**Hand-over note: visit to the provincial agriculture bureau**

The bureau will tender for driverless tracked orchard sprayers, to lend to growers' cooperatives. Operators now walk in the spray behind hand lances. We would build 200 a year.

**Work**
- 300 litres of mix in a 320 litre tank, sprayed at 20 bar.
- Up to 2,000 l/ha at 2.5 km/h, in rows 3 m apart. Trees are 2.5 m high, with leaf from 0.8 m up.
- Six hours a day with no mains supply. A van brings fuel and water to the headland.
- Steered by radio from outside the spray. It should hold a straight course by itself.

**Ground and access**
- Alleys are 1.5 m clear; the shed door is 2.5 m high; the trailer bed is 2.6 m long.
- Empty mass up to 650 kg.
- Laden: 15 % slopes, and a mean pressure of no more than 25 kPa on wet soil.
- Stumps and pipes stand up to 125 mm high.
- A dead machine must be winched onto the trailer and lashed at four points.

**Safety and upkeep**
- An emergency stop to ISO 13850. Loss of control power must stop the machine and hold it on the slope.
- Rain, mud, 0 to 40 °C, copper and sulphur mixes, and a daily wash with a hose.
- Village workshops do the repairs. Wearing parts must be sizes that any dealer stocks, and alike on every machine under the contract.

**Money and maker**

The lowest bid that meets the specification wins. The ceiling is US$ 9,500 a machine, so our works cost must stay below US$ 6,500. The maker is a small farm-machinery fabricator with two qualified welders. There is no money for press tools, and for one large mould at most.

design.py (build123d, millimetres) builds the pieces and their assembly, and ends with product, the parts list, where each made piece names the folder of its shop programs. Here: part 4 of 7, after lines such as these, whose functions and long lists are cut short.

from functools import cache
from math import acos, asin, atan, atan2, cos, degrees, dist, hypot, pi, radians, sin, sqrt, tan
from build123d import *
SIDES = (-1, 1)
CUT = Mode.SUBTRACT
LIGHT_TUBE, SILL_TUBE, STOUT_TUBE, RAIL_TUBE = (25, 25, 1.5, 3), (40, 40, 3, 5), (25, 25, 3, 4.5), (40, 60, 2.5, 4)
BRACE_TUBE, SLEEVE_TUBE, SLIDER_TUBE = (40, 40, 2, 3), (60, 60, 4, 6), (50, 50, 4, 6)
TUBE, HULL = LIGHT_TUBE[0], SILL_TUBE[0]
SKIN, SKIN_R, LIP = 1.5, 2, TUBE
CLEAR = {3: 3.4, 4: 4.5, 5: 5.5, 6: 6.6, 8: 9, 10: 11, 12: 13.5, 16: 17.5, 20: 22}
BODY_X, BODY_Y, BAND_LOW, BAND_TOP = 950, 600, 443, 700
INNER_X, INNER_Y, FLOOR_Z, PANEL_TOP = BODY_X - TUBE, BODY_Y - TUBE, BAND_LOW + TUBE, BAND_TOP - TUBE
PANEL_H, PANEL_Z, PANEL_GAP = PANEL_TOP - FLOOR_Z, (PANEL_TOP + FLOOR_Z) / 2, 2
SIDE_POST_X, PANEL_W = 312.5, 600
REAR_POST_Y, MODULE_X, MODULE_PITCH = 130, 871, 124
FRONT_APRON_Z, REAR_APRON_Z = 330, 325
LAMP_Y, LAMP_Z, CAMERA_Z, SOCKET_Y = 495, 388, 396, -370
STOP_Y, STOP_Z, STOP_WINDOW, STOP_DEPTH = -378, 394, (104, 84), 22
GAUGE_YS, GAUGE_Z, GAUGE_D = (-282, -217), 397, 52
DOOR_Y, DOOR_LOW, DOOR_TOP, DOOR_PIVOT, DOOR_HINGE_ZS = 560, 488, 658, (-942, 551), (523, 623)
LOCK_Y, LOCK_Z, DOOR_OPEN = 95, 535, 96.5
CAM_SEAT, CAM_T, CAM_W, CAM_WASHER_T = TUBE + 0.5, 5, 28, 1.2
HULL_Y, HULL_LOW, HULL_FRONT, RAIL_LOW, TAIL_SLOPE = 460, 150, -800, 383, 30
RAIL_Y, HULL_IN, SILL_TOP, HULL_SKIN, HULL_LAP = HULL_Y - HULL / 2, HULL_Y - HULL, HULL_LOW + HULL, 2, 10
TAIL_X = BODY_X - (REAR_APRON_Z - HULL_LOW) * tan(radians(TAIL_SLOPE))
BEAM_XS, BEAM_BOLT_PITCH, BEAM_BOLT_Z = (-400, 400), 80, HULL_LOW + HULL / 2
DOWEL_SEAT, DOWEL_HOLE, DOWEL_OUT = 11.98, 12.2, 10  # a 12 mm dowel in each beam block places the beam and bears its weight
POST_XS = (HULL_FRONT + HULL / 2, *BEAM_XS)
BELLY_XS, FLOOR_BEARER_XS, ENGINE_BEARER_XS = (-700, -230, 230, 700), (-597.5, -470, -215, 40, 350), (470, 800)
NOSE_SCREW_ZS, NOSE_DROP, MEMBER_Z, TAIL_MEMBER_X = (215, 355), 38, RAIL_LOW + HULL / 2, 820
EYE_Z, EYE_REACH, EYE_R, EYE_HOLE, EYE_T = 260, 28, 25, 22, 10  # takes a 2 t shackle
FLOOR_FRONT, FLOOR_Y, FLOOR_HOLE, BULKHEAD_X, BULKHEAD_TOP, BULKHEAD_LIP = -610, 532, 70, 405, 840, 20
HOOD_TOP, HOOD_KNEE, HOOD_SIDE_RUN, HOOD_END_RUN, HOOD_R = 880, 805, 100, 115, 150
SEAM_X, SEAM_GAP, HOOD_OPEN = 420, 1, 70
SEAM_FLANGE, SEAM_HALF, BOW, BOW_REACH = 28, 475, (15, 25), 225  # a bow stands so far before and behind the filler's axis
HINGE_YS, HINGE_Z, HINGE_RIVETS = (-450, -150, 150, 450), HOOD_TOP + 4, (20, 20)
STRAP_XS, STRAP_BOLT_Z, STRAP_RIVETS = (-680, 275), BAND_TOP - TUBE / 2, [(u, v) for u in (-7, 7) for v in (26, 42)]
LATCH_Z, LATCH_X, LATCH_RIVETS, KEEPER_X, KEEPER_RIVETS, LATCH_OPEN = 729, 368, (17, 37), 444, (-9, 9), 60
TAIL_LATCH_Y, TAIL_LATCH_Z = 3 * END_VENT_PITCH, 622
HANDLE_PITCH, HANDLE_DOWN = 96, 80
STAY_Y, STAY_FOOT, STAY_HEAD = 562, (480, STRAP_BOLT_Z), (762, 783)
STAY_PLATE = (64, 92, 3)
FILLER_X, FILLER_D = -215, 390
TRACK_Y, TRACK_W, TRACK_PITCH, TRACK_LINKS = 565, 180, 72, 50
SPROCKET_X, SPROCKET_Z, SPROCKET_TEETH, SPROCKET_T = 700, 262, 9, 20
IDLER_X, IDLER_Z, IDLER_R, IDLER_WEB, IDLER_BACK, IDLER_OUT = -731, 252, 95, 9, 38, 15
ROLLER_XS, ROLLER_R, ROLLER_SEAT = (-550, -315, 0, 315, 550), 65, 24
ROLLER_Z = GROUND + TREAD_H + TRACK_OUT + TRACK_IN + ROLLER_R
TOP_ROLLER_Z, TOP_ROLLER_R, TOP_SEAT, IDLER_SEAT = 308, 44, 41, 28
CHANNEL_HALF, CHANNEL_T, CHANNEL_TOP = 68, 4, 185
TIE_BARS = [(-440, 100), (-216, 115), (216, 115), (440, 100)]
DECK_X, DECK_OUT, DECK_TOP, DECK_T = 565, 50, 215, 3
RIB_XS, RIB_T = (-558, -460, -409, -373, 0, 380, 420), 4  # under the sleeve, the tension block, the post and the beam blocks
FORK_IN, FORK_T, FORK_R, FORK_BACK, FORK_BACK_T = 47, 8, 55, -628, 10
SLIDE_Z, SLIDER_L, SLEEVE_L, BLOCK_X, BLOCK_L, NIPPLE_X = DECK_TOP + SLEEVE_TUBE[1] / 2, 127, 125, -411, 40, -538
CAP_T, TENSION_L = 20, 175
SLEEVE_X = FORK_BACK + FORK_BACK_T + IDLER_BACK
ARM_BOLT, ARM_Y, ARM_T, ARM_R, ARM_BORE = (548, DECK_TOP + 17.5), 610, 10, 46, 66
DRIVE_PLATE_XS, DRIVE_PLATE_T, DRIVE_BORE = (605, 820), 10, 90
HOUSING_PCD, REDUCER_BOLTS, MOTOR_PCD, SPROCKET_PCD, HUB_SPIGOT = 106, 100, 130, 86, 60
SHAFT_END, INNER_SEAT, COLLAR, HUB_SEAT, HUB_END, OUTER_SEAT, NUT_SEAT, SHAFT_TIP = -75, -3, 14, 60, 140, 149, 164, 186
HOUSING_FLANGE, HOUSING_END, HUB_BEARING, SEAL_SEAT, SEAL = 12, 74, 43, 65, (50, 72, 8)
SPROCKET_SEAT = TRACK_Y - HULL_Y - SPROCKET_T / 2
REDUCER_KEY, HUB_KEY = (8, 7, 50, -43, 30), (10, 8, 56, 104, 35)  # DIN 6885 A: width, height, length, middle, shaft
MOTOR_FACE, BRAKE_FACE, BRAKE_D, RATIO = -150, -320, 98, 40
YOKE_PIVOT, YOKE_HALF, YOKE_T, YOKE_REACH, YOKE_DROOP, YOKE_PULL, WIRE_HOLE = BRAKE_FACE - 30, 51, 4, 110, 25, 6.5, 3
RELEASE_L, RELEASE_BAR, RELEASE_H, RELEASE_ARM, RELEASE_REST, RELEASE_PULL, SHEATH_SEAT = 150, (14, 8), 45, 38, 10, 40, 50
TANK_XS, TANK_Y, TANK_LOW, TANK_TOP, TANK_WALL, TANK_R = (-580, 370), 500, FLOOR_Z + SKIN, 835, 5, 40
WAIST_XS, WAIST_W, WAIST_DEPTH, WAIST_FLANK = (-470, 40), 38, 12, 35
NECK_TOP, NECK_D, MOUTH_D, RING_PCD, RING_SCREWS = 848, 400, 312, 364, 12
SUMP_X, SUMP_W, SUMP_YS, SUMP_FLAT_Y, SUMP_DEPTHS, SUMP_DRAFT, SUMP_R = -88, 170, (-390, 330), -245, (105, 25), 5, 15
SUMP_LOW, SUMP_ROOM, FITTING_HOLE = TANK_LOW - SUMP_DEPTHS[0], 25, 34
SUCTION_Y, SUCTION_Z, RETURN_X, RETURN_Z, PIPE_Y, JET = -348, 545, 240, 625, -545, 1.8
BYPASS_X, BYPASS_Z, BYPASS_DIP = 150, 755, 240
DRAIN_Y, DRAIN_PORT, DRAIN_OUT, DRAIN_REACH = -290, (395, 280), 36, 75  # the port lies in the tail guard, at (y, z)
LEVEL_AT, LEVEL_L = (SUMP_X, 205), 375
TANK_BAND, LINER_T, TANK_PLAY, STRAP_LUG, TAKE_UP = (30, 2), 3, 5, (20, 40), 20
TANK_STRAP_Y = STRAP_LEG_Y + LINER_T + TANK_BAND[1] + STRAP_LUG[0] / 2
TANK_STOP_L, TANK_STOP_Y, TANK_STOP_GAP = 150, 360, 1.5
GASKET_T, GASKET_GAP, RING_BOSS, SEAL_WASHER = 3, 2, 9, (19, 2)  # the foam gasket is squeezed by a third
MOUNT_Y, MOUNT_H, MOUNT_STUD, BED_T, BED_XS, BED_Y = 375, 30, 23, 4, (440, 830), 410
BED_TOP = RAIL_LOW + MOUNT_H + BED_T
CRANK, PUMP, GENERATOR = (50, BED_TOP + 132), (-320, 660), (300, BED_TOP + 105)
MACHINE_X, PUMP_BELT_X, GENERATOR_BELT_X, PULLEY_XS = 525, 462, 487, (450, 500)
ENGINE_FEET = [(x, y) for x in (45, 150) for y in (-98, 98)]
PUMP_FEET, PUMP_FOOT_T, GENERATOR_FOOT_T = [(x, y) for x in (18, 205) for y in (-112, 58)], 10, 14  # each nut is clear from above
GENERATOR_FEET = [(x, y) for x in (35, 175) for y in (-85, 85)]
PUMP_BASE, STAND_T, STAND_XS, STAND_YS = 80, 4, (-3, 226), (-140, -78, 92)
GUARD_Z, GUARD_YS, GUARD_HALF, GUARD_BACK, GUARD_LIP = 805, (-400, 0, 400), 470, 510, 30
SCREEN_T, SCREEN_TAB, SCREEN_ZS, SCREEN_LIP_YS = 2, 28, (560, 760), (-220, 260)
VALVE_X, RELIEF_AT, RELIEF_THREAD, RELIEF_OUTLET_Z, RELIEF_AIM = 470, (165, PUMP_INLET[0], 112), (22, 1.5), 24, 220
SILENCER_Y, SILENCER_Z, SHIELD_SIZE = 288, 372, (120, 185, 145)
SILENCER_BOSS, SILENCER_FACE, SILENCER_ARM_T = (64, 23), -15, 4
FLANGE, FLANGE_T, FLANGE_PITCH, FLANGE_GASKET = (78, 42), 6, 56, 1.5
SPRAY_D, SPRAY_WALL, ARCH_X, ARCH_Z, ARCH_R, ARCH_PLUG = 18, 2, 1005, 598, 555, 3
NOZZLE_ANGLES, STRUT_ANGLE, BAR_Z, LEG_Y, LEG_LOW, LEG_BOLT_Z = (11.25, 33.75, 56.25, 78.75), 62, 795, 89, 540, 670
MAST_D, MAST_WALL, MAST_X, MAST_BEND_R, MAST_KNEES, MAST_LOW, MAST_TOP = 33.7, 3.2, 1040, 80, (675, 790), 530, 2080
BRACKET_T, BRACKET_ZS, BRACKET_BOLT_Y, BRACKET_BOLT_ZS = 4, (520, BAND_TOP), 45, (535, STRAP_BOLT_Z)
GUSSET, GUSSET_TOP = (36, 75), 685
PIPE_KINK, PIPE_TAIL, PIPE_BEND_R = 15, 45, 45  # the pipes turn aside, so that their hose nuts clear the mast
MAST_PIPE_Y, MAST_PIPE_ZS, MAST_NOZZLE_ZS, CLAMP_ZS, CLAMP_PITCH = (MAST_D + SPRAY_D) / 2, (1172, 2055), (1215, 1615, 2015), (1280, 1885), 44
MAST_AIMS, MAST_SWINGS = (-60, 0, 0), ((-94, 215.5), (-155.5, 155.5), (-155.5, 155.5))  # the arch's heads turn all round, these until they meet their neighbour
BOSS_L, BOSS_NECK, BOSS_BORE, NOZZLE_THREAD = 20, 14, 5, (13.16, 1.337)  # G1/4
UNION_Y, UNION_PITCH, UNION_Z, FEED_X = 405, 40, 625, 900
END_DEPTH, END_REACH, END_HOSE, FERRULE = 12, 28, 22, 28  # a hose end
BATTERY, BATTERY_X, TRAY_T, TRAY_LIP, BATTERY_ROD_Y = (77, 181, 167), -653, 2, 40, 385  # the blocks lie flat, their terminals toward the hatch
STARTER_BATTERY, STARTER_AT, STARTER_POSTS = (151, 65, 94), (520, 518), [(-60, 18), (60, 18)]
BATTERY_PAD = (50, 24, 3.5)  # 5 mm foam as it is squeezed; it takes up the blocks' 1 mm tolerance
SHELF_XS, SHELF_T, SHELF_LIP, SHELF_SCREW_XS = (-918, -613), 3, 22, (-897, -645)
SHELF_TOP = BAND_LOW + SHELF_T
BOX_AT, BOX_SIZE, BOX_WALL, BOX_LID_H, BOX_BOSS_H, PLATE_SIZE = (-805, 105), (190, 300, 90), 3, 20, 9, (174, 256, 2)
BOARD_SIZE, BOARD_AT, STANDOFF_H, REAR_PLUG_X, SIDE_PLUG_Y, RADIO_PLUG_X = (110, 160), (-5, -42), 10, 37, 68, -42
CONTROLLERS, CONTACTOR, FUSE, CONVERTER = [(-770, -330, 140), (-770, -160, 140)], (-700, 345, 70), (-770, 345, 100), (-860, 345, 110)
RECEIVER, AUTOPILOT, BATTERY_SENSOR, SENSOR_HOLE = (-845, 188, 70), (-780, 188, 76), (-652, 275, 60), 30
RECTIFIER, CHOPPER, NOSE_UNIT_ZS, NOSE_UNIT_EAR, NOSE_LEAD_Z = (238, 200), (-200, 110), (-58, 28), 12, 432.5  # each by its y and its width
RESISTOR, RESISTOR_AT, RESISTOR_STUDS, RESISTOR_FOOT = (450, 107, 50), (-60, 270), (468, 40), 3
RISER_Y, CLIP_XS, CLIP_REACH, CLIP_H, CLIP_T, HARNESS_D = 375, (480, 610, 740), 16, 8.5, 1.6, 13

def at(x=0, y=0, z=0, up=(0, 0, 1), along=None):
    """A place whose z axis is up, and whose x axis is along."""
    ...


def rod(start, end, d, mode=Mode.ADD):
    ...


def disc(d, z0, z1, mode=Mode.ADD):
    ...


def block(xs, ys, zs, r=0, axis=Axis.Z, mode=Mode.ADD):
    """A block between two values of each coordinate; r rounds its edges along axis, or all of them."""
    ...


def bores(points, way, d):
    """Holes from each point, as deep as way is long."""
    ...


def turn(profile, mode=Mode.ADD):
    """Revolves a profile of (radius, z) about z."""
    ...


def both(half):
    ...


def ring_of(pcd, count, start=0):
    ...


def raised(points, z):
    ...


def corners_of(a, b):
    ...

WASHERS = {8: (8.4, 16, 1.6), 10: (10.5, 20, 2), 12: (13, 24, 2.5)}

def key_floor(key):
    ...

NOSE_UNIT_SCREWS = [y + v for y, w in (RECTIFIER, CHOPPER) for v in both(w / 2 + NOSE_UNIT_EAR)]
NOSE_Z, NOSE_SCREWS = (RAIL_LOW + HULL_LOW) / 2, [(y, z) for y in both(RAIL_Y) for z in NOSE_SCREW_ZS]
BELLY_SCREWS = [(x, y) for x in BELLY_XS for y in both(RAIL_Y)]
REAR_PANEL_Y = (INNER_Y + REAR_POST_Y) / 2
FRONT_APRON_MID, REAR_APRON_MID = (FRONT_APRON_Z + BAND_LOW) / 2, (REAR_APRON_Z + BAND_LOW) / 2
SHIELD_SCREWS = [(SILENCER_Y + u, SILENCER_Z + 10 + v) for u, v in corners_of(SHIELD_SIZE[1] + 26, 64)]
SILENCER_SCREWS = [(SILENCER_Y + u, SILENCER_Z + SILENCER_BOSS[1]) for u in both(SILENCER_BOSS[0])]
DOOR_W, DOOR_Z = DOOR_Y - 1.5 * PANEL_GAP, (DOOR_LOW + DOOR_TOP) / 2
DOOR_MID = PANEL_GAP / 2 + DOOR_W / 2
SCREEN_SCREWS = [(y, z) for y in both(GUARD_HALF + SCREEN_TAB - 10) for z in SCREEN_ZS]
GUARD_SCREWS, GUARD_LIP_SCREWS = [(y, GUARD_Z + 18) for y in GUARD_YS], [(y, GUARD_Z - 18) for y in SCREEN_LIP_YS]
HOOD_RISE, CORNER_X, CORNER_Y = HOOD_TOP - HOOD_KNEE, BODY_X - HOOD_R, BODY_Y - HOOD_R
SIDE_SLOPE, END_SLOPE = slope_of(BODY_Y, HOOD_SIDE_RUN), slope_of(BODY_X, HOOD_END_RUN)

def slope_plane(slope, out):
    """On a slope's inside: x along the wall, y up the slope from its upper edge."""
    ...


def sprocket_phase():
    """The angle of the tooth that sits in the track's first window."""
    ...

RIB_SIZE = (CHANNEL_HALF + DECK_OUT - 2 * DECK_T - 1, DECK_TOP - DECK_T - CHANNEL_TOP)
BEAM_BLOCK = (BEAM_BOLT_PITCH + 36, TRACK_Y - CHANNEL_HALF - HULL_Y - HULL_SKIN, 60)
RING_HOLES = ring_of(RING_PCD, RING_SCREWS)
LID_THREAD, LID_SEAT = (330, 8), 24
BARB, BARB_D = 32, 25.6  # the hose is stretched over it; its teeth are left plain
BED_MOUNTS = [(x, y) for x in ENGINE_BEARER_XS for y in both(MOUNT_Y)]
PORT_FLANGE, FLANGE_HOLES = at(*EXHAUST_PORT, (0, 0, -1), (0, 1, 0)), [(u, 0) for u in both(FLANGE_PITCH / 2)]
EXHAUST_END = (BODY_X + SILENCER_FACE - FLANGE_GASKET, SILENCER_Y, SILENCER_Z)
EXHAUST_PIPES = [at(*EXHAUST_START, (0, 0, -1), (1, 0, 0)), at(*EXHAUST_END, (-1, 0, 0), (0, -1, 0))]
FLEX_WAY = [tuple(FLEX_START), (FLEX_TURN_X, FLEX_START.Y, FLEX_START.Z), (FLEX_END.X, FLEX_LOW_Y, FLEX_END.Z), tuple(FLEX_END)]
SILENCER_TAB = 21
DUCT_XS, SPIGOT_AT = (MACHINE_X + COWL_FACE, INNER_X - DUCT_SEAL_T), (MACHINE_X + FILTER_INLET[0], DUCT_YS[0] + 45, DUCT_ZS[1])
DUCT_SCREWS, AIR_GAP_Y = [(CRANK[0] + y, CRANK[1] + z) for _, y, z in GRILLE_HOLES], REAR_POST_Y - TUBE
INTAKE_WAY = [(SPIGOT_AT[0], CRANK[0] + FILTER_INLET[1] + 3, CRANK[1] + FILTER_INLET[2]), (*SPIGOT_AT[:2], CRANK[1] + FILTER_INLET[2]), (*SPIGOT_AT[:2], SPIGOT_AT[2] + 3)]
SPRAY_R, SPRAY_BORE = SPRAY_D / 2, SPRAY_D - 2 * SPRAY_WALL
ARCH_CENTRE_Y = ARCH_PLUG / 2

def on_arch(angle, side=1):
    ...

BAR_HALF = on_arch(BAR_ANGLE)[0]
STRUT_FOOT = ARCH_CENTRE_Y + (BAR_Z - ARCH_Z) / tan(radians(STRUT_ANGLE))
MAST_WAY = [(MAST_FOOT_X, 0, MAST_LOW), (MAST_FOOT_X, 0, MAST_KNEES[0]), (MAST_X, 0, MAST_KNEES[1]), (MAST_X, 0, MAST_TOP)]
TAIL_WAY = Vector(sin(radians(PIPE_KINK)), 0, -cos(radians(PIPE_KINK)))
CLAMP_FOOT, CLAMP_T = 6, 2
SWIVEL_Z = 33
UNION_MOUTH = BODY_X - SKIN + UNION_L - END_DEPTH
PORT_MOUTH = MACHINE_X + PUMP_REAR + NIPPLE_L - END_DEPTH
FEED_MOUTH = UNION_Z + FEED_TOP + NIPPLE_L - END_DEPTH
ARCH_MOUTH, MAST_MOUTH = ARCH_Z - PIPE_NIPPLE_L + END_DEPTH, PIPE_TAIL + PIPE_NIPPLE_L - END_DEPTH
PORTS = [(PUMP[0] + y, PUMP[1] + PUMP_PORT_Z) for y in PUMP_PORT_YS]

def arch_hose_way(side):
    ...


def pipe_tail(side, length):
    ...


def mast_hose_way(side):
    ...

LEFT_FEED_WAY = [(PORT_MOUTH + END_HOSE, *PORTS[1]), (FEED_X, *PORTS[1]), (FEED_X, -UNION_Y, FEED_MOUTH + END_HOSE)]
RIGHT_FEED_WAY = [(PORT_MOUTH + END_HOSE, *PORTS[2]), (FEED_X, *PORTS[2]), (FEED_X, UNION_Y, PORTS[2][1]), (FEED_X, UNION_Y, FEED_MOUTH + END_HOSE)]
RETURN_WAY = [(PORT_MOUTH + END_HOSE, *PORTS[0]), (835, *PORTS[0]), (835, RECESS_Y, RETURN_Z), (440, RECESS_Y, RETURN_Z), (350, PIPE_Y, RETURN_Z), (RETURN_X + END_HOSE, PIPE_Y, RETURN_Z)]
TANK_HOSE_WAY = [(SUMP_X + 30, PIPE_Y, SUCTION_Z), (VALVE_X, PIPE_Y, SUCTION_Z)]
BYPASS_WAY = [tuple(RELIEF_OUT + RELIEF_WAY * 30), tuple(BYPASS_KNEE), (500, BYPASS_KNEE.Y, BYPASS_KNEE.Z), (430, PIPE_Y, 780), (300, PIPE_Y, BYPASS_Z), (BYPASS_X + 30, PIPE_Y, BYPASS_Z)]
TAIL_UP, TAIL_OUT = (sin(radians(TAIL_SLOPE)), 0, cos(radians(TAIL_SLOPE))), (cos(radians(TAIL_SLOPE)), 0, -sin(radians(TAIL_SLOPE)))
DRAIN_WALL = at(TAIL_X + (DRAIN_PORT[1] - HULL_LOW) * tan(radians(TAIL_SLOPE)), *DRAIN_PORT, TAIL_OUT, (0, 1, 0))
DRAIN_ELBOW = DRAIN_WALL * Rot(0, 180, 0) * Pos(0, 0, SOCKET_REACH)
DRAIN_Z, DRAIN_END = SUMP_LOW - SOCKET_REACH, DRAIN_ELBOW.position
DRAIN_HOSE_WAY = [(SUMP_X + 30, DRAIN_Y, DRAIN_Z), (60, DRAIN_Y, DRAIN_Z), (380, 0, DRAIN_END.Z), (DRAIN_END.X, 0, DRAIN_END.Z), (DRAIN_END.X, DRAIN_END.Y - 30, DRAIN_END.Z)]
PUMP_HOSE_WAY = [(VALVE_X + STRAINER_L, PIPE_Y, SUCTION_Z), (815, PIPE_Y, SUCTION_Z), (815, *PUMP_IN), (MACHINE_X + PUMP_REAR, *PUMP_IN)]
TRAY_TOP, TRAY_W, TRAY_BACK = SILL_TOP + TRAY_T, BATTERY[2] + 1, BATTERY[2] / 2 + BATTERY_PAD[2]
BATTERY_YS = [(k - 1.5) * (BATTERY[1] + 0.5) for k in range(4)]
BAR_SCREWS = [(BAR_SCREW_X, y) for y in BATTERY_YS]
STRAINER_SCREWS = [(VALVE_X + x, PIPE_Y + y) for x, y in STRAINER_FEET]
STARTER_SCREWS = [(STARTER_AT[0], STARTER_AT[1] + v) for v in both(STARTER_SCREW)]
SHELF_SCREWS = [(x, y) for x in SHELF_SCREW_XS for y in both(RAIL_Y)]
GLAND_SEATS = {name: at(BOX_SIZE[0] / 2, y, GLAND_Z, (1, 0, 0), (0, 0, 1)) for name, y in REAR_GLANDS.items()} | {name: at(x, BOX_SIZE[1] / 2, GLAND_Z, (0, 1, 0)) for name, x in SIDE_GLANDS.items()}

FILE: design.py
def boxed_unit(length, w, h, pitch, fins=0):
    """A cased unit on a foot with two screw holes."""
    with BuildPart() as p:
        block(both(length / 2), both(w / 2), (0, h), 4)
        block(both(12), both(pitch / 2 + 7), (0, 3), 3)
        for k in range(fins):
            y = (k - (fins - 1) / 2) * (w - 14) / (fins - 1)
            block(both(length / 2 - 6), (y - 1.5, y + 1.5), (h, h + 10))
        bores([(0, v, 0) for v in both(pitch / 2)], (0, 0, 3), CLEAR[5])
    return p.part


def make_motor_controller():
    return boxed_unit(100, 122, 50, CONTROLLERS[0][2], 9)


def make_contactor():
    return boxed_unit(48, 50, 70, CONTACTOR[2])


def make_fuse_holder():
    return boxed_unit(32, 82, 34, FUSE[2])


def make_converter():
    return boxed_unit(74, 92, 24, CONVERTER[2], 7)


def make_battery_sensor():
    """The battery's plus lead passes up through its window."""
    with BuildPart() as p:
        add(boxed_unit(40, 44, 22, BATTERY_SENSOR[2]))
        disc(SENSOR_HOLE - 1, -SHELF_T - 2, 0)
        disc(20, -SHELF_T - 2, 22, CUT)
    return p.part


def make_receiver():
    return boxed_unit(40, 52, 18, RECEIVER[2])


def make_autopilot():
    return boxed_unit(50, 62, 24, AUTOPILOT[2])

def nose_unit(w, fin_h):
    """A potted case with upright fins. z = 0 is the nose member's face, and the leads come over the member into its terminal box."""
    high = NOSE_UNIT_ZS[1]
    with BuildPart() as p:
        block(both(w / 2 + NOSE_UNIT_EAR + 10), both(15), (0, 4), 3)
        block(both(w / 2), NOSE_UNIT_ZS, (4, 28))
        block(both(w / 2 - 5), (high - 7, high + 10), (2, 26))
        for k in range(w // 10):
            block((4 + 10 * k - w / 2, 6 + 10 * k - w / 2), NOSE_UNIT_ZS, (28, 28 + fin_h))
        bores([(u, 0, 0) for u in both(w / 2 + NOSE_UNIT_EAR)], (0, 0, 4), CLEAR[6])
    return p.part


def make_rectifier():
    """Two 80 mm fans blow air from the louvres through 0.19 m2 of fins."""
    middle, fins = sum(NOSE_UNIT_ZS) / 2, 55
    with BuildPart() as p:
        add(nose_unit(RECTIFIER[1], fins))
        for u in both(45):
            block((u - 40, u + 40), (middle - 40, middle + 40), (28 + fins, 53 + fins), 5)
            bores([(u, middle, 28 + fins)], (0, 0, 25), 76)  # the rotors are left out
    return p.part


def make_brake_chopper():
    return nose_unit(CHOPPER[1], 15)


def make_brake_resistor():
    """Lies flat on the hull's side, z = 0, which spreads its heat to the outside air."""
    length, w, h = RESISTOR
    with BuildPart() as p:
        block(both(length / 2), both(w / 2), (0, h), 4, Axis.X)
        block(both(RESISTOR_STUDS[0] / 2 + 9), both(w / 2 - 15), (0, RESISTOR_FOOT), 3)
        bores(corners_of(*RESISTOR_STUDS), (0, 0, RESISTOR_FOOT), CLEAR[6])
        bores(corners_of(*RESISTOR_STUDS), (0, 0, 1), CLEAR[8])  # over the studs' collars
    return p.part


def make_resistor_stud():
    with BuildPart() as p:
        turn([(0, 0), (3.75, 0), (3.75, 0.8), (3, 0.8), (3, 11.4), (2.4, 12), (0, 12)])
    return p.part


def make_cable_clip():
    """A cushioned P-clip about its screw; the cable runs along y."""
    ring = (CLIP_REACH, -7, CLIP_H), (CLIP_REACH, 7, CLIP_H)
    with BuildPart() as p:
        block((-7, CLIP_REACH), both(7), (0, CLIP_T))
        rod(*ring, 2 * CLIP_H - 0.2)
        rod(*ring, HARNESS_D, CUT)
        disc(CLEAR[6], 0, CLIP_T, CUT)
    return p.part


def make_start_module():
    """Screwed to a side panel's inner face, z = 0."""
    with BuildPart() as p:
        block(both(28), both(MODULE_PITCH / 2 + 10), (0, 26), 4)
        bores([(0, v, 0) for v in both(MODULE_PITCH / 2)], (0, 0, 12), 5)
    return p.part


def make_head_lamp():
    with BuildPart() as p:
        block(both(74), both(46), (0, 9), 12)
        disc(20, -18, 0)
    return p.part


def make_lamp_lens():
    with BuildPart() as p:
        with BuildSketch():
            RectangleRounded(124, 70, 10)
        with BuildSketch(Plane.XY.offset(7)):
            RectangleRounded(112, 58, 8)
        loft()
    return p.part


def make_camera():
    with BuildPart() as p:
        turn([(0, -18), (10, -18), (10, 0), (36, 0), (36, 5), (27, 7), (27, 40), (24, 43), (20, 43), (20, 40), (0, 41)])
    return p.part


def make_charging_socket():
    with BuildPart() as p:
        turn([(0, -24), (10, -24), (10, 0), (17, 0), (17, 3), (14, 5), (0, 5)])
    return p.part


def make_stop_guard():
    """The stop switch's body and yellow guard; z = 0 is its seat."""
    with BuildPart() as p:
        turn([(0, -45), (11, -45), (11, 0), (36, 0), (39, 42), (35, 42), (32, 4), (12, 4), (12, 16), (0, 16)])
        block(both(45), both(15), (10, 45), mode=CUT)
        disc(24, 4, 16)
        disc(14.1, 6, 16, CUT)
        disc(17, 6, 12, CUT)
    return p.part


def make_stop_button():
    with BuildPart() as p:
        turn([(0, 10), (8, 10), (8, 12), (7, 12), (7, 22), (20, 22), (20, 30), (14, 35), (0, 37)])
    return p.part


def make_gauge():
    with BuildPart() as p:
        turn([(0, -38), (GAUGE_D / 2, -38), (GAUGE_D / 2, 0), (30, 0), (29, 6), (25, 7), (24, 4), (0, 4)])
    return p.part


def ring_nut(d, outside):
    with BuildPart() as p:
        disc(outside, 0, 7)
        disc(d, 0, 7, CUT)
    return p.part


def make_gauge_nut():
    return ring_nut(GAUGE_D, 62)


def make_stop_nut():
    return ring_nut(22, 30)


# ---------------------------------------------------------------- where the copies stand

X, Y, Z = (1, 0, 0), (0, 1, 0), (0, 0, 1)
FRONT, LEFT, DOWN = (-1, 0, 0), (0, -1, 0), (0, 0, -1)
FLIP = Rot(180, 0, 0)


def across(x, y, z, side):
    """On that side of the machine, with z pointing outward."""
    return at(x, side * y, z, (0, side, 0), X)


def inward(x, y, z, side):
    return at(x, side * y, z, (0, -side, 0), X)


def upright(x, y, z, side):
    """Like across, but with its y upward on both sides."""
    return at(x, side * y, z, (0, side, 0), (-side, 0, 0))


def front(y, z, x=-BODY_X):
    return at(x, y, z, FRONT, LEFT)


def rear(y, z, x=BODY_X):
    return at(x, y, z, X, Y)


def crosswise(x, half, z):
    """For a tube that runs across the machine."""
    return at(x, -half, z, Z, Y)


def standing(x, y, z):
    return at(x, y, z, FRONT, Z)


def ends(places, z):
    return [place * end * Pos(0, 0, z) for place in places for end in (Pos(), FLIP)]


def on(places, points, flip=False):
    return [place * Pos(*point) * (FLIP if flip else Pos()) for place in places for point in points]


def clip_on(end, toward):
    """On a hose, over the middle of the barb in its end."""
    way = (Vector(toward) - Vector(end)).normalized()
    return at(*(Vector(end) + way * (BARB / 2)), tuple(way), Z)


HERE = [Pos()]
MID_Y, MID_X, LOW_Z, TOP_Z = BODY_Y - TUBE / 2, BODY_X - TUBE / 2, BAND_LOW + TUBE / 2, BAND_TOP - TUBE / 2
TRACKS = [at(0, s * TRACK_Y) for s in SIDES]
ROLLERS = [across(x, TRACK_Y, ROLLER_Z, s) for s in SIDES for x in ROLLER_XS]
TIES = [across(x, TRACK_Y, z, s) for s in SIDES for x, z in TIE_BARS]
IDLERS = [across(IDLER_X, TRACK_Y, IDLER_Z, s) for s in SIDES]
TOP_AXLES = [across(0, TRACK_Y, TOP_ROLLER_Z, s) for s in SIDES]
DRIVES = [across(SPROCKET_X, HULL_Y, SPROCKET_Z, s) for s in SIDES]
SHAFTS = [drive * Rot(0, 0, -s * sprocket_phase()) for drive, s in zip(DRIVES, SIDES)]
MOTORS = [drive * Rot(0, 0, 45 + 45 * s) for drive, s in zip(DRIVES, SIDES)]
BRAKES = [at(SPROCKET_X, s * HULL_Y, SPROCKET_Z, (0, s, 0), (cos(radians(YOKE_DROOP)), 0, -sin(radians(YOKE_DROOP)))) for s in SIDES]
YOKES, RELEASE_AT = on(BRAKES, [(0, 0, YOKE_PIVOT)]), inward(MODULE_X, BODY_Y - SKIN, PANEL_Z, 1)
RELEASE_LEVER = RELEASE_AT * Pos(0, 0, RELEASE_H) * Rot(0, 0, -RELEASE_REST)
BEAM_BOLTS = [inward(x + u, HULL_IN, BEAM_BOLT_Z, s) for s in SIDES for x in BEAM_XS for u in both(BEAM_BOLT_PITCH / 2)]
TANK_BOLTS, BRACKET_BOLTS = [(x, y) for x in WAIST_XS for y in both(TANK_STRAP_Y)], [(y, z) for y in both(BRACKET_BOLT_Y) for z in BRACKET_BOLT_ZS]
SHANK_END = FORK_BACK + FORK_BACK_T + SLIDER_L
HINGES = [at(SEAM_X, y, HINGE_Z) for y in HINGE_YS]
STRAPS = [upright(x, BODY_Y, STRAP_BOLT_Z, s) for s in SIDES for x in STRAP_XS]
LATCHES, KEEPERS = ([across(x, BODY_Y, LATCH_Z, s) for s in SIDES] for x in (LATCH_X, KEEPER_X))
TAIL_LATCHES, TAIL_KEEPERS = ([at(BODY_X, y, z, X, Z) for y in both(TAIL_LATCH_Y)] for z in (TAIL_LATCH_Z, LATCH_Z))
HANDLES = [slope_plane(END_SLOPE, (s, 0, 0)).location * Pos(0, -HANDLE_DOWN, SKIN) for s in SIDES]
STAY_WAY = tuple(Vector(STAY_HEAD[0] - STAY_FOOT[0], 0, STAY_HEAD[1] - STAY_FOOT[1]).normalized())
STAYS = [at(STAY_FOOT[0], s * STAY_Y, STAY_FOOT[1], STAY_WAY) for s in SIDES]
DOOR_HINGES = [at(DOOR_PIVOT[0], s * DOOR_PIVOT[1], z, (0, 0, s)) for s in SIDES for z in DOOR_HINGE_ZS]
FILLER = at(FILLER_X, 0, NECK_TOP + GASKET_GAP)
ENGINE_AT, PUMP_AT, GENERATOR_AT = (at(MACHINE_X, *shaft) for shaft in (CRANK, PUMP, GENERATOR))
PULLEYS = [rear(*shaft, PULLEY_XS[0]) for shaft in (CRANK, GENERATOR)]
STRAINER_AT = at(VALVE_X, PIPE_Y, SUCTION_Z)
DRAIN_AT, HANGERS = DRAIN_WALL * Pos(DRAIN_REACH, 0, SKIN + DRAIN_OUT), [at(x, 0, RAIL_LOW - HULL, DOWN) for x in ENGINE_BEARER_XS]
SILENCER_AT = rear(SILENCER_Y, SILENCER_Z)
FLANGES = [ENGINE_AT * PORT_FLANGE * Pos(0, 0, FLANGE_GASKET), front(SILENCER_Y, SILENCER_Z, EXHAUST_END[0])]
SLOT_FEET = [(GENERATOR_AT, GENERATOR_FEET, BED_TOP - GENERATOR[1], GENERATOR_FOOT_T), (PUMP_AT, PUMP_FEET, -PUMP_BASE, PUMP_FOOT_T)]
SLOT_SEATS = [seat for machine, feet, base, t in SLOT_FEET for seat in on([machine], raised(feet, base + t))]
BOSSES = [at(ARCH_X + SPRAY_R, *on_arch(a, s), X, (0, s * cos(radians(a)), sin(radians(a)))) for s in SIDES for a in NOZZLE_ANGLES]
BOSSES += [at(MAST_X + SPRAY_R, s * MAST_PIPE_Y, z, X, (0, s, 0)) for s in SIDES for z in MAST_NOZZLE_ZS]
AIMS = [0] * 2 * len(NOZZLE_ANGLES) + [s * a for s in SIDES for a in MAST_AIMS]
NOZZLES = [boss * Pos(0, 0, BOSS_L) * Rot(0, 0, aim) for boss, aim in zip(BOSSES, AIMS)]
UNIONS = [s * (UNION_Y + u) for s in SIDES for u in both(UNION_PITCH / 2)]
CLAMP_BOLTS = [(MAST_X + u, z) for z in CLAMP_ZS for u in both(CLAMP_PITCH / 2)]
CLAMP_Y = MAST_PIPE_Y + CLAMP_FOOT + CLAMP_T
BOX = at(*BOX_AT, SHELF_TOP)
BOARD_Z = BOX_BOSS_H + STANDOFF_H
GLANDS, TRUNK_GLAND = [BOX * seat for name, seat in GLAND_SEATS.items() if name != "trunk"], [BOX * GLAND_SEATS["trunk"]]
FRONT_FITTINGS = [(-LAMP_Y, LAMP_Z), (LAMP_Y, LAMP_Z), (0, CAMERA_Z), (SOCKET_Y, CAMERA_Z)]
STOP_AT = rear(STOP_Y + 4, STOP_Z, BODY_X + SKIN - STOP_DEPTH)
BATTERY_Z, CLAMP_TOP = TRAY_TOP + BATTERY[0] / 2, TRAY_TOP + BATTERY[0] + TUBE
BATTERY_STOPS = [across(BATTERY_X, BATTERY_YS[-1] + BATTERY[1] / 2 + BATTERY_PAD[2], TRAY_TOP + 15, s) for s in SIDES]
BATTERY_STOPS += [face(STARTER_AT[1], BAND_LOW + 15, STARTER_AT[0] + s * (STARTER_BATTERY[0] / 2 + BATTERY_PAD[2])) for face, s in zip((front, rear), SIDES)]
NOSE_UNIT_SEATS = [front(y, MEMBER_Z, HULL_FRONT) for y in NOSE_UNIT_SCREWS]
RESISTOR_SEAT = inward(RESISTOR_AT[0], HULL_Y, RESISTOR_AT[1], 1)
CLIPS = [at(POST_XS[-1] - HULL / 2, s * (RISER_Y - CLIP_REACH), MEMBER_Z, FRONT, (0, s, 0)) for s in SIDES] + [at(x, s * RAIL_Y, BAND_LOW, Z, (0, s, 0)) for s in SIDES for x in CLIP_XS]

PLACES = {
    # chassis
    "Sill": [at(HULL_FRONT, s * RAIL_Y, BEAM_BOLT_Z) for s in SIDES],
    "Sill sleeve": BEAM_BOLTS,
    "Cross member": [crosswise(x, HULL_IN, BEAM_BOLT_Z) for x in (*POST_XS, TAIL_MEMBER_X)],
    "Nose member": [crosswise(POST_XS[0], HULL_IN, MEMBER_Z)],
    "Bay member": [crosswise(POST_XS[-1], HULL_IN, MEMBER_Z)],
    "Hull post": [standing(x, s * RAIL_Y, SILL_TOP) for s in SIDES for x in BEAM_XS],
    "Nose post": [standing(POST_XS[0], s * RAIL_Y, SILL_TOP) for s in SIDES],
    "Tow eye": [at(HULL_FRONT, y, EYE_Z, Y, FRONT) for y in both(RAIL_Y)],
    "Drive plate": [at(SPROCKET_X, y, SPROCKET_Z, LEFT) for y in (DRIVE_PLATE_T - HULL_Y, HULL_Y)],
    "Main rail": [at(-INNER_X, s * RAIL_Y, (RAIL_LOW + BAND_LOW) / 2) for s in SIDES],
    "Engine bearer": [crosswise(x, HULL_Y - DRIVE_PLATE_T, RAIL_LOW - HULL / 2) for x in ENGINE_BEARER_XS],
    "Tail strut": [at(TAIL_X + HULL * tan(radians(TAIL_SLOPE)) - TUBE / 2 / TAIL_UP[2], s * (HULL_Y - TUBE / 2), SILL_TOP, tuple(-Vector(TAIL_OUT)), TAIL_UP) for s in SIDES],
    "Tail post": [standing(MID_X, s * (HULL_Y - TUBE / 2), REAR_APRON_Z) for s in SIDES],
    "Quarter plate": [at((INNER_X + DRIVE_PLATE_XS[1]) / 2, y, (RAIL_LOW + REAR_APRON_Z) / 2, LEFT) for y in (6 - HULL_Y, HULL_Y - 4)],
    "Hull side": [at(HULL_FRONT, y, HULL_LOW, LEFT) for y in (-HULL_Y, HULL_Y + HULL_SKIN)],
    "Nose plate": [front(0, NOSE_Z, HULL_FRONT)],
    "Tail guard": [at((TAIL_X + BODY_X) / 2, 0, (HULL_LOW + REAR_APRON_Z) / 2, TAIL_OUT, Y)],
    "Battery tray": [at(BATTERY_X, 0, SILL_TOP)],
    "Battery stop": BATTERY_STOPS,
    "Belly plate": [at(0, 0, HULL_LOW - HULL_SKIN)],
    "Belly screw": on(HERE, raised(BELLY_SCREWS, HULL_LOW - HULL_SKIN), True),
    "Nose screw": [front(y, z, HULL_FRONT - HULL_SKIN) for y, z in NOSE_SCREWS],
    "Frame nut": on(HERE, raised(BELLY_SCREWS, HULL_LOW), True) + [front(y, z, HULL_FRONT) for y, z in NOSE_SCREWS] + on(HERE, raised(SHELF_SCREWS, BAND_LOW))
    + on(HERE, raised([(BATTERY_X, y) for y in both(BATTERY_ROD_Y)] + BAR_SCREWS, TRAY_TOP)) + NOSE_UNIT_SEATS + CLIPS,
    "Bearer nut": on(HERE, raised(BED_MOUNTS, RAIL_LOW)) + HANGERS,
    # body frame and panels
    "Cross rail": [crosswise(x, INNER_Y, LOW_Z) for x in (-MID_X, MID_X, *FLOOR_BEARER_XS) if x not in WAIST_XS] + [crosswise(x, INNER_Y, TOP_Z) for x in (-MID_X, BULKHEAD_X - TUBE / 2)],
    "Strap bearer": [crosswise(x, INNER_Y, LOW_Z) for x in WAIST_XS],
    "Lower side rail": [at(-INNER_X, s * MID_Y, LOW_Z) for s in SIDES],
    "Upper side rail": [at(-INNER_X, s * MID_Y, TOP_Z) for s in SIDES],
    "Upper rear rail": [crosswise(MID_X, INNER_Y, TOP_Z)],
    "Mast rail": [crosswise(MID_X, REAR_POST_Y - TUBE, BRACKET_BOLT_ZS[0])],
    "Rail sleeve": STRAPS,
    "Bracket sleeve": [rear(y, z) for y, z in BRACKET_BOLTS] + on(HERE, raised(TANK_BOLTS, FLOOR_Z)),
    "Front post": [standing(-MID_X, s * MID_Y, FRONT_APRON_Z) for s in SIDES],
    "Rear post": [standing(MID_X, s * MID_Y, BAND_LOW) for s in SIDES],
    "Panel post": [standing(x, s * y, FLOOR_Z) for s in SIDES for x, y in ((-SIDE_POST_X, MID_Y), (SIDE_POST_X, MID_Y), (MID_X, REAR_POST_Y - TUBE / 2))],
    "Post cap": on(HERE, raised(corners_of(2 * MID_X, 2 * MID_Y), BAND_TOP - SKIN)),
    "Corner plate": [at(u * INNER_X, v * INNER_Y, BAND_TOP - LIGHT_TUBE[3] - SKIN) * Rot(0, 0, a) for u, v, a in ((-1, -1, 0), (1, -1, 90), (1, 1, 180), (-1, 1, 270))],
    "Left mudguard": [at(0, 0, BAND_LOW)],
    "Right mudguard": [at(0, 0, BAND_LOW)],
    "Mudguard nut": on(HERE, raised(STRAINER_SCREWS + STARTER_SCREWS, BAND_LOW - SKIN), True),
    "Weld nut": on(STRAPS, [(0, 0, -TUBE)], True),
    "Side panel": [across(x, BODY_Y, PANEL_Z, s) for s in SIDES for x in (-2 * SIDE_POST_X, 0)],
    "Engine side panel": [across(2 * SIDE_POST_X, BODY_Y, PANEL_Z, s) for s in SIDES],
    "Left rear panel": [rear(-REAR_PANEL_Y, PANEL_Z)],
    "Right rear panel": [rear(REAR_PANEL_Y, PANEL_Z)],
    "Front apron": [front(0, FRONT_APRON_MID)],
    "Rear apron": [rear(0, REAR_APRON_MID)],
    "Apron nut": [front(y, z, BODY_X - SKIN) for y, z in SHIELD_SCREWS],
    "Stop recess": [rear(STOP_Y + 4, STOP_Z, BODY_X - SKIN)],
    "Door frame": [front(0, PANEL_Z)],
    "Door stop": [rear(0, DOOR_TOP + 14, -INNER_X)],
    "Tank floor": [at(0, 0, FLOOR_Z)],
    "Tank stop": [at(FILLER_X - TANK_STOP_L / 2, y, TANK_LOW + TUBE / 2) for y in both(TANK_Y + TANK_STOP_GAP + TUBE / 2)]
    + [crosswise(x + s * (TANK_STOP_GAP + TUBE / 2), TANK_STOP_L / 2 - y, TANK_LOW + TUBE / 2) for x, s in zip(TANK_XS, SIDES) for y in both(TANK_STOP_Y)],
    "Bulkhead": [rear(0, 0, BULKHEAD_X)],
    "Bulkhead nut": [front(y, z, BULKHEAD_X) for y, z in GUARD_SCREWS + SCREEN_SCREWS],
    "Left door": [front(-DOOR_MID, DOOR_Z)],
    "Right door": [front(DOOR_MID, DOOR_Z)],
    "Door tongue": [rear(-1, DOOR_Z, SKIN - BODY_X)],
    "Door hinge post": DOOR_HINGES,
    "Door hinge leaf": DOOR_HINGES,
    "Lock case": [front(LOCK_Y, LOCK_Z)],
    "Lock handle": [front(LOCK_Y, LOCK_Z)],
    "Lock cam": [front(LOCK_Y, LOCK_Z, CAM_SEAT - BODY_X)],
    "Cam washer": [rear(LOCK_Y, LOCK_Z, CAM_SEAT + CAM_T - BODY_X)],
    "Cam screw": [rear(LOCK_Y, LOCK_Z, CAM_SEAT + CAM_T + CAM_WASHER_T - BODY_X)],
    "Lock nut": [rear(LOCK_Y, LOCK_Z, SKIN - BODY_X)],
    # hoods
    "Front hood top": HERE,
    "Hood bow": [at(FILLER_X + s * BOW_REACH, 0, HOOD_TOP - SKIN, Z, (s, 0, 0)) for s in SIDES],
    "Left hood side": HERE,
    "Right hood side": HERE,
    "Rear hood": HERE,
    "Front hood end": HERE,
    "Rear hood end": HERE,
    "Front left corner": [at(-CORNER_X, -CORNER_Y, 0, Z, FRONT)],
    "Front right corner": [at(-CORNER_X, CORNER_Y, 0, Z, FRONT)],
    "Rear left corner": [at(CORNER_X, -CORNER_Y)],
    "Rear right corner": [at(CORNER_X, CORNER_Y)],
    "Corner trim": [at(u * CORNER_X, v * CORNER_Y, BAND_TOP) * Rot(0, 0, a) for u, v, a in ((-1, -1, 180), (-1, 1, 90), (1, -1, 270), (1, 1, 0))],
    "Hood strap": STRAPS,
    "Strap rivet": on(STRAPS, raised(STRAP_RIVETS, SKIN)),
    "Strap bolt": on(STRAPS, [(0, 0, SKIN)]),
    "Hinge fixed leaf": HINGES,
    "Hinge moving leaf": HINGES,
    "Hinge rivet": [hinge * Pos(s * HINGE_RIVETS[0], v, -2.5) for s in SIDES for hinge in HINGES for v in both(HINGE_RIVETS[1])],
    "Handle": HANDLES,
    "Handle screw": on(HANDLES, [(u, 0, -SKIN) for u in both(HANDLE_PITCH / 2)], True),
    "Latch base": LATCHES,
    "Latch lever": LATCHES,
    "Tail latch base": TAIL_LATCHES,
    "Tail latch lever": TAIL_LATCHES,
    "Latch keeper": KEEPERS + TAIL_KEEPERS,
    "Latch rivet": on(LATCHES + TAIL_LATCHES, [(u, 0, SKIN) for u in LATCH_RIVETS]) + on(KEEPERS + TAIL_KEEPERS, [(0, v, SKIN) for v in KEEPER_RIVETS]),
    "Stay cylinder": STAYS,
    "Stay rod": STAYS,
    "Lower stay pin": [inward(STAY_FOOT[0], INNER_Y, STAY_FOOT[1], s) for s in SIDES],
    "Stay plate": [inward(STAY_HEAD[0], BODY_Y - SKIN, (BAND_TOP + HOOD_KNEE) / 2, s) for s in SIDES],
    "Upper stay pin": [inward(STAY_HEAD[0], BODY_Y - SKIN - STAY_PLATE[2], STAY_HEAD[1], s) for s in SIDES],
    "Stay nut": [inward(x, STAY_Y - 4.2, z, s) for x, z in (STAY_FOOT, STAY_HEAD) for s in SIDES],
    # running gear
    "Track": TRACKS,
    "Roller channel": TRACKS,
    "Beam deck": [at(0, s * TRACK_Y, 0, Z, (s, 0, 0)) for s in SIDES],
    "Deck rib": [rear(s * (TRACK_Y - CHANNEL_HALF + RIB_SIZE[0] / 2), CHANNEL_TOP + RIB_SIZE[1] / 2, x - RIB_T / 2) for s in SIDES for x in RIB_XS],
    "Beam block": [at(x, s * (HULL_Y + HULL_SKIN + BEAM_BLOCK[1] / 2), DECK_TOP - DECK_T - BEAM_BLOCK[2] / 2) for s in SIDES for x in BEAM_XS],
    "Beam dowel": [across(x, HULL_Y + HULL_SKIN - DOWEL_OUT, BEAM_BOLT_Z, s) for s in SIDES for x in BEAM_XS],
    "Beam washer": BEAM_BOLTS,
    "Beam bolt": on(BEAM_BOLTS, [(0, 0, WASHERS[12][2])]),
    "Tension sleeve": on(TRACKS, [(SLEEVE_X, 0, SLIDE_Z)]),
    "Grease nipple": on(TRACKS, [(NIPPLE_X, 0, DECK_TOP + SLEEVE_TUBE[1])]),
    "Tension block": on(TRACKS, [(BLOCK_X, 0, DECK_TOP)]),
    "Roller post": [at(0, s * TRACK_Y, DECK_TOP, Z, (s, 0, 0)) for s in SIDES],
    "Arm block": [across(ARM_BOLT[0], ARM_Y, ARM_BOLT[1], s) for s in SIDES],
    "Tie bar": TIES,
    "Tie bolt": ends(TIES, CHANNEL_HALF),
    "Roller": ROLLERS,
    "Roller axle": ROLLERS,
    "Roller bearing inner": ends(ROLLERS, ROLLER_SEAT),
    "Roller bearing outer": ends(ROLLERS, ROLLER_SEAT),
    "Roller shield": ends(ROLLERS, ROLLER_SEAT + 14),
    "Axle bolt": ends(ROLLERS, CHANNEL_HALF),
    "Top axle": TOP_AXLES,
    "Top roller": ends(TOP_AXLES, TOP_SEAT),
    "Top bearing inner": ends(TOP_AXLES, TOP_SEAT),
    "Top bearing outer": ends(TOP_AXLES, TOP_SEAT),
    "Top washer": ends(TOP_AXLES, TOP_SEAT + 11),
    "Top bolt": ends(TOP_AXLES, TOP_SEAT + 13),
    "Idler": IDLERS,
    "Idler axle": IDLERS,
    "Idler bearing inner": ends(IDLERS, IDLER_SEAT),
    "Idler bearing outer": ends(IDLERS, IDLER_SEAT),
    "Idler shield": ends(IDLERS, IDLER_SEAT + 15),
    "Idler bolt": ends(IDLERS, FORK_IN + FORK_T),
    "Fork cheek": ends(IDLERS, FORK_IN + FORK_T / 2),
    "Fork back": [rear(s * TRACK_Y, IDLER_Z, FORK_BACK) for s in SIDES],
    "Fork shank": on(TRACKS, [(FORK_BACK + FORK_BACK_T, 0, SLIDE_Z)]),
    "Shank cap": [rear(s * TRACK_Y, SLIDE_Z, SHANK_END) for s in SIDES],
    "Tension screw": [rear(s * TRACK_Y, SLIDE_Z, SHANK_END + TENSION_L) for s in SIDES],
    "Tension nut": [front(s * TRACK_Y, SLIDE_Z, BLOCK_X) for s in SIDES],
    "Tension lock nut": [rear(s * TRACK_Y, SLIDE_Z, BLOCK_X + BLOCK_L) for s in SIDES],
    # travel drives
    "Bearing housing": DRIVES,
    "Housing screw": on(DRIVES, raised(ring_of(HOUSING_PCD, 4), HOUSING_FLANGE)),
    "Shaft bearing inner": on(DRIVES, [(0, 0, INNER_SEAT)]),
    "Shaft bearing outer": on(DRIVES, [(0, 0, INNER_SEAT)]),
    "Hub bearing inner": on(DRIVES, [(0, 0, HUB_BEARING)]),
    "Hub bearing outer": on(DRIVES, [(0, 0, HUB_BEARING)]),
    "Shaft seal": on(DRIVES, [(0, 0, SEAL_SEAT)]),
    "Sprocket shaft": SHAFTS,
    "Bearing nut": on(SHAFTS, [(0, 0, INNER_SEAT)], True),
    "Reducer key": on(SHAFTS, [(key_floor(REDUCER_KEY), 0, REDUCER_KEY[3])]),
    "Hub key": on(SHAFTS, [(key_floor(HUB_KEY), 0, HUB_KEY[3])]),
    "Sprocket hub": SHAFTS,
    "Sprocket": on(SHAFTS, [(0, 0, SPROCKET_SEAT)]),
    "Sprocket bolt": on(SHAFTS, raised(ring_of(SPROCKET_PCD, 6, 30), SPROCKET_SEAT + SPROCKET_T)),
    "Hub spacer": DRIVES,
    "Outer arm": [at(SPROCKET_X, s * (ARM_Y + ARM_T / 2), SPROCKET_Z, LEFT) for s in SIDES],
    "Arm boss": DRIVES,
    "Arm bearing inner": on(DRIVES, [(0, 0, OUTER_SEAT)]),
    "Arm bearing outer": on(DRIVES, [(0, 0, OUTER_SEAT)]),
    "Shaft nut": on(DRIVES, [(0, 0, NUT_SEAT)]),
    "Arm washer": [across(ARM_BOLT[0], ARM_Y + ARM_T, ARM_BOLT[1], s) for s in SIDES],
    "Arm bolt": [across(ARM_BOLT[0], ARM_Y + ARM_T + WASHERS[12][2], ARM_BOLT[1], s) for s in SIDES],
    "Reducer case": DRIVES,
    "Reducer output": SHAFTS,
    "Reducer input": DRIVES,
    "Reducer screw": on(DRIVES, raised(corners_of(REDUCER_BOLTS, REDUCER_BOLTS), -DRIVE_PLATE_T - 12), True),
    "Motor stator": MOTORS,
    "Motor rotor": DRIVES,
    "Motor brake": BRAKES,
    "Brake lever": YOKES,
    "Motor screw": on(DRIVES, raised(ring_of(MOTOR_PCD, 4), MOTOR_FACE - 10), True),
    "Release base": [RELEASE_AT],
    "Release lever": [RELEASE_LEVER],
    # tank and plumbing
    "Tank": HERE,
    "Tank strap": [at(x) for x in WAIST_XS],
    "Strap liner": [at(x) for x in WAIST_XS],
    "Strap lug": on(HERE, raised(TANK_BOLTS, TANK_LOW + TAKE_UP)),
    "Tank strap bolt": on(HERE, raised(TANK_BOLTS, TANK_LOW + TAKE_UP + STRAP_LUG[1])),
    "Strap lock nut": on(HERE, raised(TANK_BOLTS, TANK_LOW)),
    "Ring gasket": [FILLER * Pos(0, 0, -(GASKET_GAP + GASKET_T) / 2)],
    "Filler ring": [FILLER],
    "Ring screw": on([FILLER], raised(RING_HOLES, 5)),
    "Ring washer": on([FILLER], raised(RING_HOLES, -GASKET_GAP - TANK_WALL), True),
    "Ring nut": on([FILLER], raised(RING_HOLES, -GASKET_GAP - TANK_WALL - SEAL_WASHER[1]), True),
    "Filler basket": [FILLER * Pos(0, 0, 4)],
    "Lid seal": [FILLER * Pos(0, 0, LID_SEAT)],
    "Filler lid": [FILLER * Pos(0, 0, LID_SEAT + 3) * Rot(0, 0, 15)],
    "Level sensor": [at(*LEVEL_AT, TANK_TOP - TANK_WALL)],
    "Sensor nut": [at(*LEVEL_AT, TANK_TOP)],

    "Suction fitting": [at(SUMP_X, TANK_WALL - TANK_Y, SUCTION_Z, LEFT, DOWN)],
    "Drain fitting": [at(SUMP_X, DRAIN_Y, SUMP_LOW + TANK_WALL, DOWN)],
    "Bypass fitting": [at(BYPASS_X, TANK_WALL - TANK_Y, BYPASS_Z, LEFT, DOWN)],
    "Suction nut": [at(SUMP_X, -TANK_Y, SUCTION_Z, LEFT), at(SUMP_X, DRAIN_Y, SUMP_LOW, DOWN), at(BYPASS_X, -TANK_Y, BYPASS_Z, LEFT), DRAIN_WALL * FLIP],
    "Suction elbow": [at(SUMP_X, PIPE_Y, SUCTION_Z, LEFT), at(SUMP_X, DRAIN_Y, DRAIN_Z, DOWN), at(BYPASS_X, PIPE_Y, BYPASS_Z, LEFT), DRAIN_ELBOW],
    "Return fitting": [at(RETURN_X, TANK_WALL - TANK_Y, RETURN_Z, LEFT, DOWN)],
    "Back nut": [at(RETURN_X, -TANK_Y, RETURN_Z, LEFT)] + [rear(y, UNION_Z) for y in UNIONS],
    "Strainer": [STRAINER_AT],
    "Stop valve ball": [STRAINER_AT * Pos(30, 0, 0)],
    "Strainer screw": on(HERE, raised(STRAINER_SCREWS, BAND_LOW + 5)),
    "Drain valve": [DRAIN_AT],
    "Drain valve ball": [DRAIN_AT * Rot(0, 0, -90)],
    "Valve block": [at(BODY_X - SKIN, s * UNION_Y, UNION_Z) for s in SIDES],
    "Tank hose": [at(*TANK_HOSE_WAY[0])],
    "Pump hose": [at(*PUMP_HOSE_WAY[0])],
    "Return hose": [at(*RETURN_WAY[0])],
    "Left feed hose": [at(*LEFT_FEED_WAY[0])],
    "Right feed hose": [at(*RIGHT_FEED_WAY[0])],
    "Drain hose": [at(*DRAIN_HOSE_WAY[0])],
    "Bypass hose": [at(*BYPASS_WAY[0])],
    "Hose hanger": HANGERS,
    "Hose clip": [clip_on(*end) for way in (TANK_HOSE_WAY, PUMP_HOSE_WAY, DRAIN_HOSE_WAY, BYPASS_WAY) for end in (way[:2], way[:-3:-1])],
    "Hose end": [rear(y, z, PORT_MOUTH) for y, z in PORTS] + [at(FEED_X, s * UNION_Y, FEED_MOUTH) for s in SIDES] + [rear(y, UNION_Z, UNION_MOUTH) for y in UNIONS]
    + [at(*pipe_tail(s, MAST_MOUTH), tuple(TAIL_WAY)) for s in SIDES],
    "Hose elbow": [at(RETURN_X, PIPE_Y + END_REACH, RETURN_Z, LEFT)] + [at(ARCH_X, on_arch(0, s)[0], ARCH_MOUTH, DOWN) for s in SIDES],
    "Left arch hose": [at(*arch_hose_way(-1)[0])],
    "Right arch hose": [at(*arch_hose_way(1)[0])],
    "Left mast hose": [at(*mast_hose_way(-1)[0])],
    "Right mast hose": [at(*mast_hose_way(1)[0])],
    # power unit
    "Rubber mount": on(HERE, raised(BED_MOUNTS, RAIL_LOW)),
    "Mount nut": on(HERE, raised(BED_MOUNTS, BED_TOP)),
    "Engine bed": [at(0, 0, BED_TOP - BED_T)],
    "Pump stand": [at(MACHINE_X, PUMP[0], BED_TOP)],
    "Engine": [ENGINE_AT],
    "Crankshaft": [ENGINE_AT],
    "Engine bolt": on([at(MACHINE_X, CRANK[0])], raised(ENGINE_FEET, BED_TOP - BED_T), True),
    "Generator case": [GENERATOR_AT],
    "Generator rotor": [GENERATOR_AT],
    "Generator bolt": on([at(MACHINE_X, GENERATOR[0])], raised(GENERATOR_FEET, BED_TOP - BED_T), True),
    "Pump": [PUMP_AT],
    "Relief valve": [PUMP_AT * Pos(*RELIEF_AT) * Rot(0, 0, RELIEF_AIM)],
    "Pump crank": [rear(*PUMP, PULLEY_XS[0])],
    "Pump bolt": on([PUMP_AT], raised(PUMP_FEET, -PUMP_BASE - STAND_T), True),
    "Slot washer": SLOT_SEATS,
    "Slot nut": on(SLOT_SEATS, [(0, 0, WASHERS[8][2])]),
    "Engine pulley": PULLEYS[:1],
    "Generator pulley": PULLEYS[1:],
    "Pulley washer": on(PULLEYS, [(0, 0, 0)], True),
    "Pulley bolt": on(PULLEYS, [(0, 0, -4)], True),
    "Pump belt": [at(PUMP_BELT_X)],
    "Generator belt": [at(GENERATOR_BELT_X)],
    "Belt screen": [at(BULKHEAD_X + SKIN)],
    "Screen nut": [front(y, z, GUARD_BACK - SCREEN_T) for y, z in GUARD_LIP_SCREWS],
    "Screen screw": [rear(y, z, BULKHEAD_X + SKIN + SCREEN_T) for y, z in SCREEN_SCREWS],
    "Belt guard": [at(BULKHEAD_X + SKIN)],
    "Guard screw": [rear(y, z, BULKHEAD_X + 2 * SKIN) for y, z in GUARD_SCREWS] + [rear(y, z, GUARD_BACK + SKIN) for y, z in GUARD_LIP_SCREWS],
    "Exhaust pipe": EXHAUST_PIPES,
    "Exhaust flex": [at(*FLEX_WAY[0])],
    "Exhaust sleeve": EXHAUST_PIPES,
    "Exhaust flange": FLANGES,
    "Exhaust gasket": FLANGES,
    "Exhaust bolt": on(FLANGES, raised(FLANGE_HOLES, FLANGE_T)),
    "Silencer arm": [at(BED_XS[1], y - SILENCER_TAB, BED_TOP) for y, _ in SILENCER_SCREWS],
    "Silencer": [SILENCER_AT],
    "Silencer bolt": [front(y, z, BODY_X + SILENCER_FACE - SILENCER_ARM_T) for y, z in SILENCER_SCREWS],
    "Heat shield": [SILENCER_AT],
    "Shield top": [at(BODY_X + SHIELD_SIZE[0] / 2 + 3.5, SILENCER_Y, SILENCER_Z + SHIELD_SIZE[2] / 2, Z, Y)],
    "Shield screw": [rear(y, z, BODY_X + SKIN) for y, z in SHIELD_SCREWS],
    "Air duct": HERE,
    "Duct face": HERE,
    "Duct spigot": [at(*SPIGOT_AT, DOWN)],
    "Duct screw": [rear(y, z, DUCT_XS[0] + SKIN) for y, z in DUCT_SCREWS],
    "Duct seal": HERE,
    "Intake hose": [at(*INTAKE_WAY[0])],
    "Intake clip": on([at(*INTAKE_WAY[0], Y), at(*INTAKE_WAY[-1])], [(0, 0, 11)]),
    # spray frame
    "Mast bracket": [at(BODY_X)],
    "Bracket bolt": [rear(y, z, BODY_X + BRACKET_T) for y, z in BRACKET_BOLTS],
    "Mast": [at(*MAST_WAY[0])],
    "Mast gusset": [at(BODY_X + BRACKET_T, y, GUSSET_TOP) for y in both((MAST_D + BRACKET_T) / 2)],
    "Bar tie": [at(ARCH_X, y, BAR_Z) for y in both((MAST_D + BRACKET_T) / 2)],
    "Crown tie": [at(MAST_X, 0, ARCH_Z + ARCH_R)],
    "Mast cap": [at(*MAST_WAY[0], DOWN)],
    "Mast top": [at(MAST_X, 0, MAST_TOP + BRACKET_T)],
    "Leg cap": [at(ARCH_X, y, LEG_LOW, DOWN) for y in both(LEG_Y)],
    "Arch leg": [at(ARCH_X, y, LEG_LOW, Z, Y) for y in both(LEG_Y)],
    "Leg bolt": [across(ARCH_X, LEG_Y + SPRAY_R, LEG_BOLT_Z, s) for s in SIDES],
    "Leg nut": [inward(ARCH_X, LEG_Y - SPRAY_R - BRACKET_T, LEG_BOLT_Z, s) for s in SIDES],
    "Arch bar": [at(ARCH_X, -BAR_HALF, BAR_Z, Y, Z)],
    "Arch strut": [at(ARCH_X, s * STRUT_FOOT, BAR_Z, (0, s * cos(radians(STRUT_ANGLE)), sin(radians(STRUT_ANGLE))), (0, s * sin(radians(STRUT_ANGLE)), -cos(radians(STRUT_ANGLE)))) for s in SIDES],
    "Arch half": [at(ARCH_X, -ARCH_CENTRE_Y, ARCH_Z, X, Z), at(ARCH_X, ARCH_CENTRE_Y, ARCH_Z, X, Y)],
    "Pipe plug": [at(ARCH_X, -ARCH_CENTRE_Y, ARCH_Z + ARCH_R, Y)] + [at(MAST_X, y, MAST_PIPE_ZS[1]) for y in both(MAST_PIPE_Y)],
    "Pipe nipple": [at(ARCH_X, *on_arch(0, s), DOWN) for s in SIDES] + [at(*pipe_tail(s, PIPE_TAIL), tuple(TAIL_WAY)) for s in SIDES],
    "Mast pipe": [at(MAST_X, y, MAST_PIPE_ZS[0]) for y in both(MAST_PIPE_Y)],
    "Pipe clamp": [across(MAST_X, MAST_PIPE_Y, z, s) for s in SIDES for z in CLAMP_ZS],
    "Clamp bolt": [across(x, CLAMP_Y, z, -1) for x, z in CLAMP_BOLTS],
    "Clamp nut": [across(x, CLAMP_Y, z, 1) for x, z in CLAMP_BOLTS],
    "Nozzle boss": BOSSES,
    "Nozzle stem": NOZZLES,
    "Nozzle head": NOZZLES,
    "Nozzle tip": [nozzle * at(44, 0, SWIVEL_Z, X) for nozzle in NOZZLES],
    # electrics
    "Battery": [at(BATTERY_X + BATTERY[2] / 2, y, BATTERY_Z, FRONT, Z) for y in BATTERY_YS],
    "Battery pad": BATTERY_STOPS + [rear(y, TRAY_TOP + TRAY_LIP / 2, BATTERY_X + TRAY_BACK) for y in BATTERY_YS] + [at(*STARTER_AT, BAND_LOW + STARTER_BATTERY[2] + BATTERY_PAD[2], Z, Y)],
    "Battery clamp": [crosswise(BATTERY_X, BATTERY_ROD_Y + 15, CLAMP_TOP - TUBE / 2)],
    "Battery bar": [at(BATTERY_X - TRAY_W / 2, 0, TRAY_TOP)],
    "Bar screw": on(HERE, raised(BAR_SCREWS, TRAY_TOP + TRAY_T)),
    "Battery rod": [at(BATTERY_X, y, CLAMP_TOP + 12) for y in both(BATTERY_ROD_Y)],
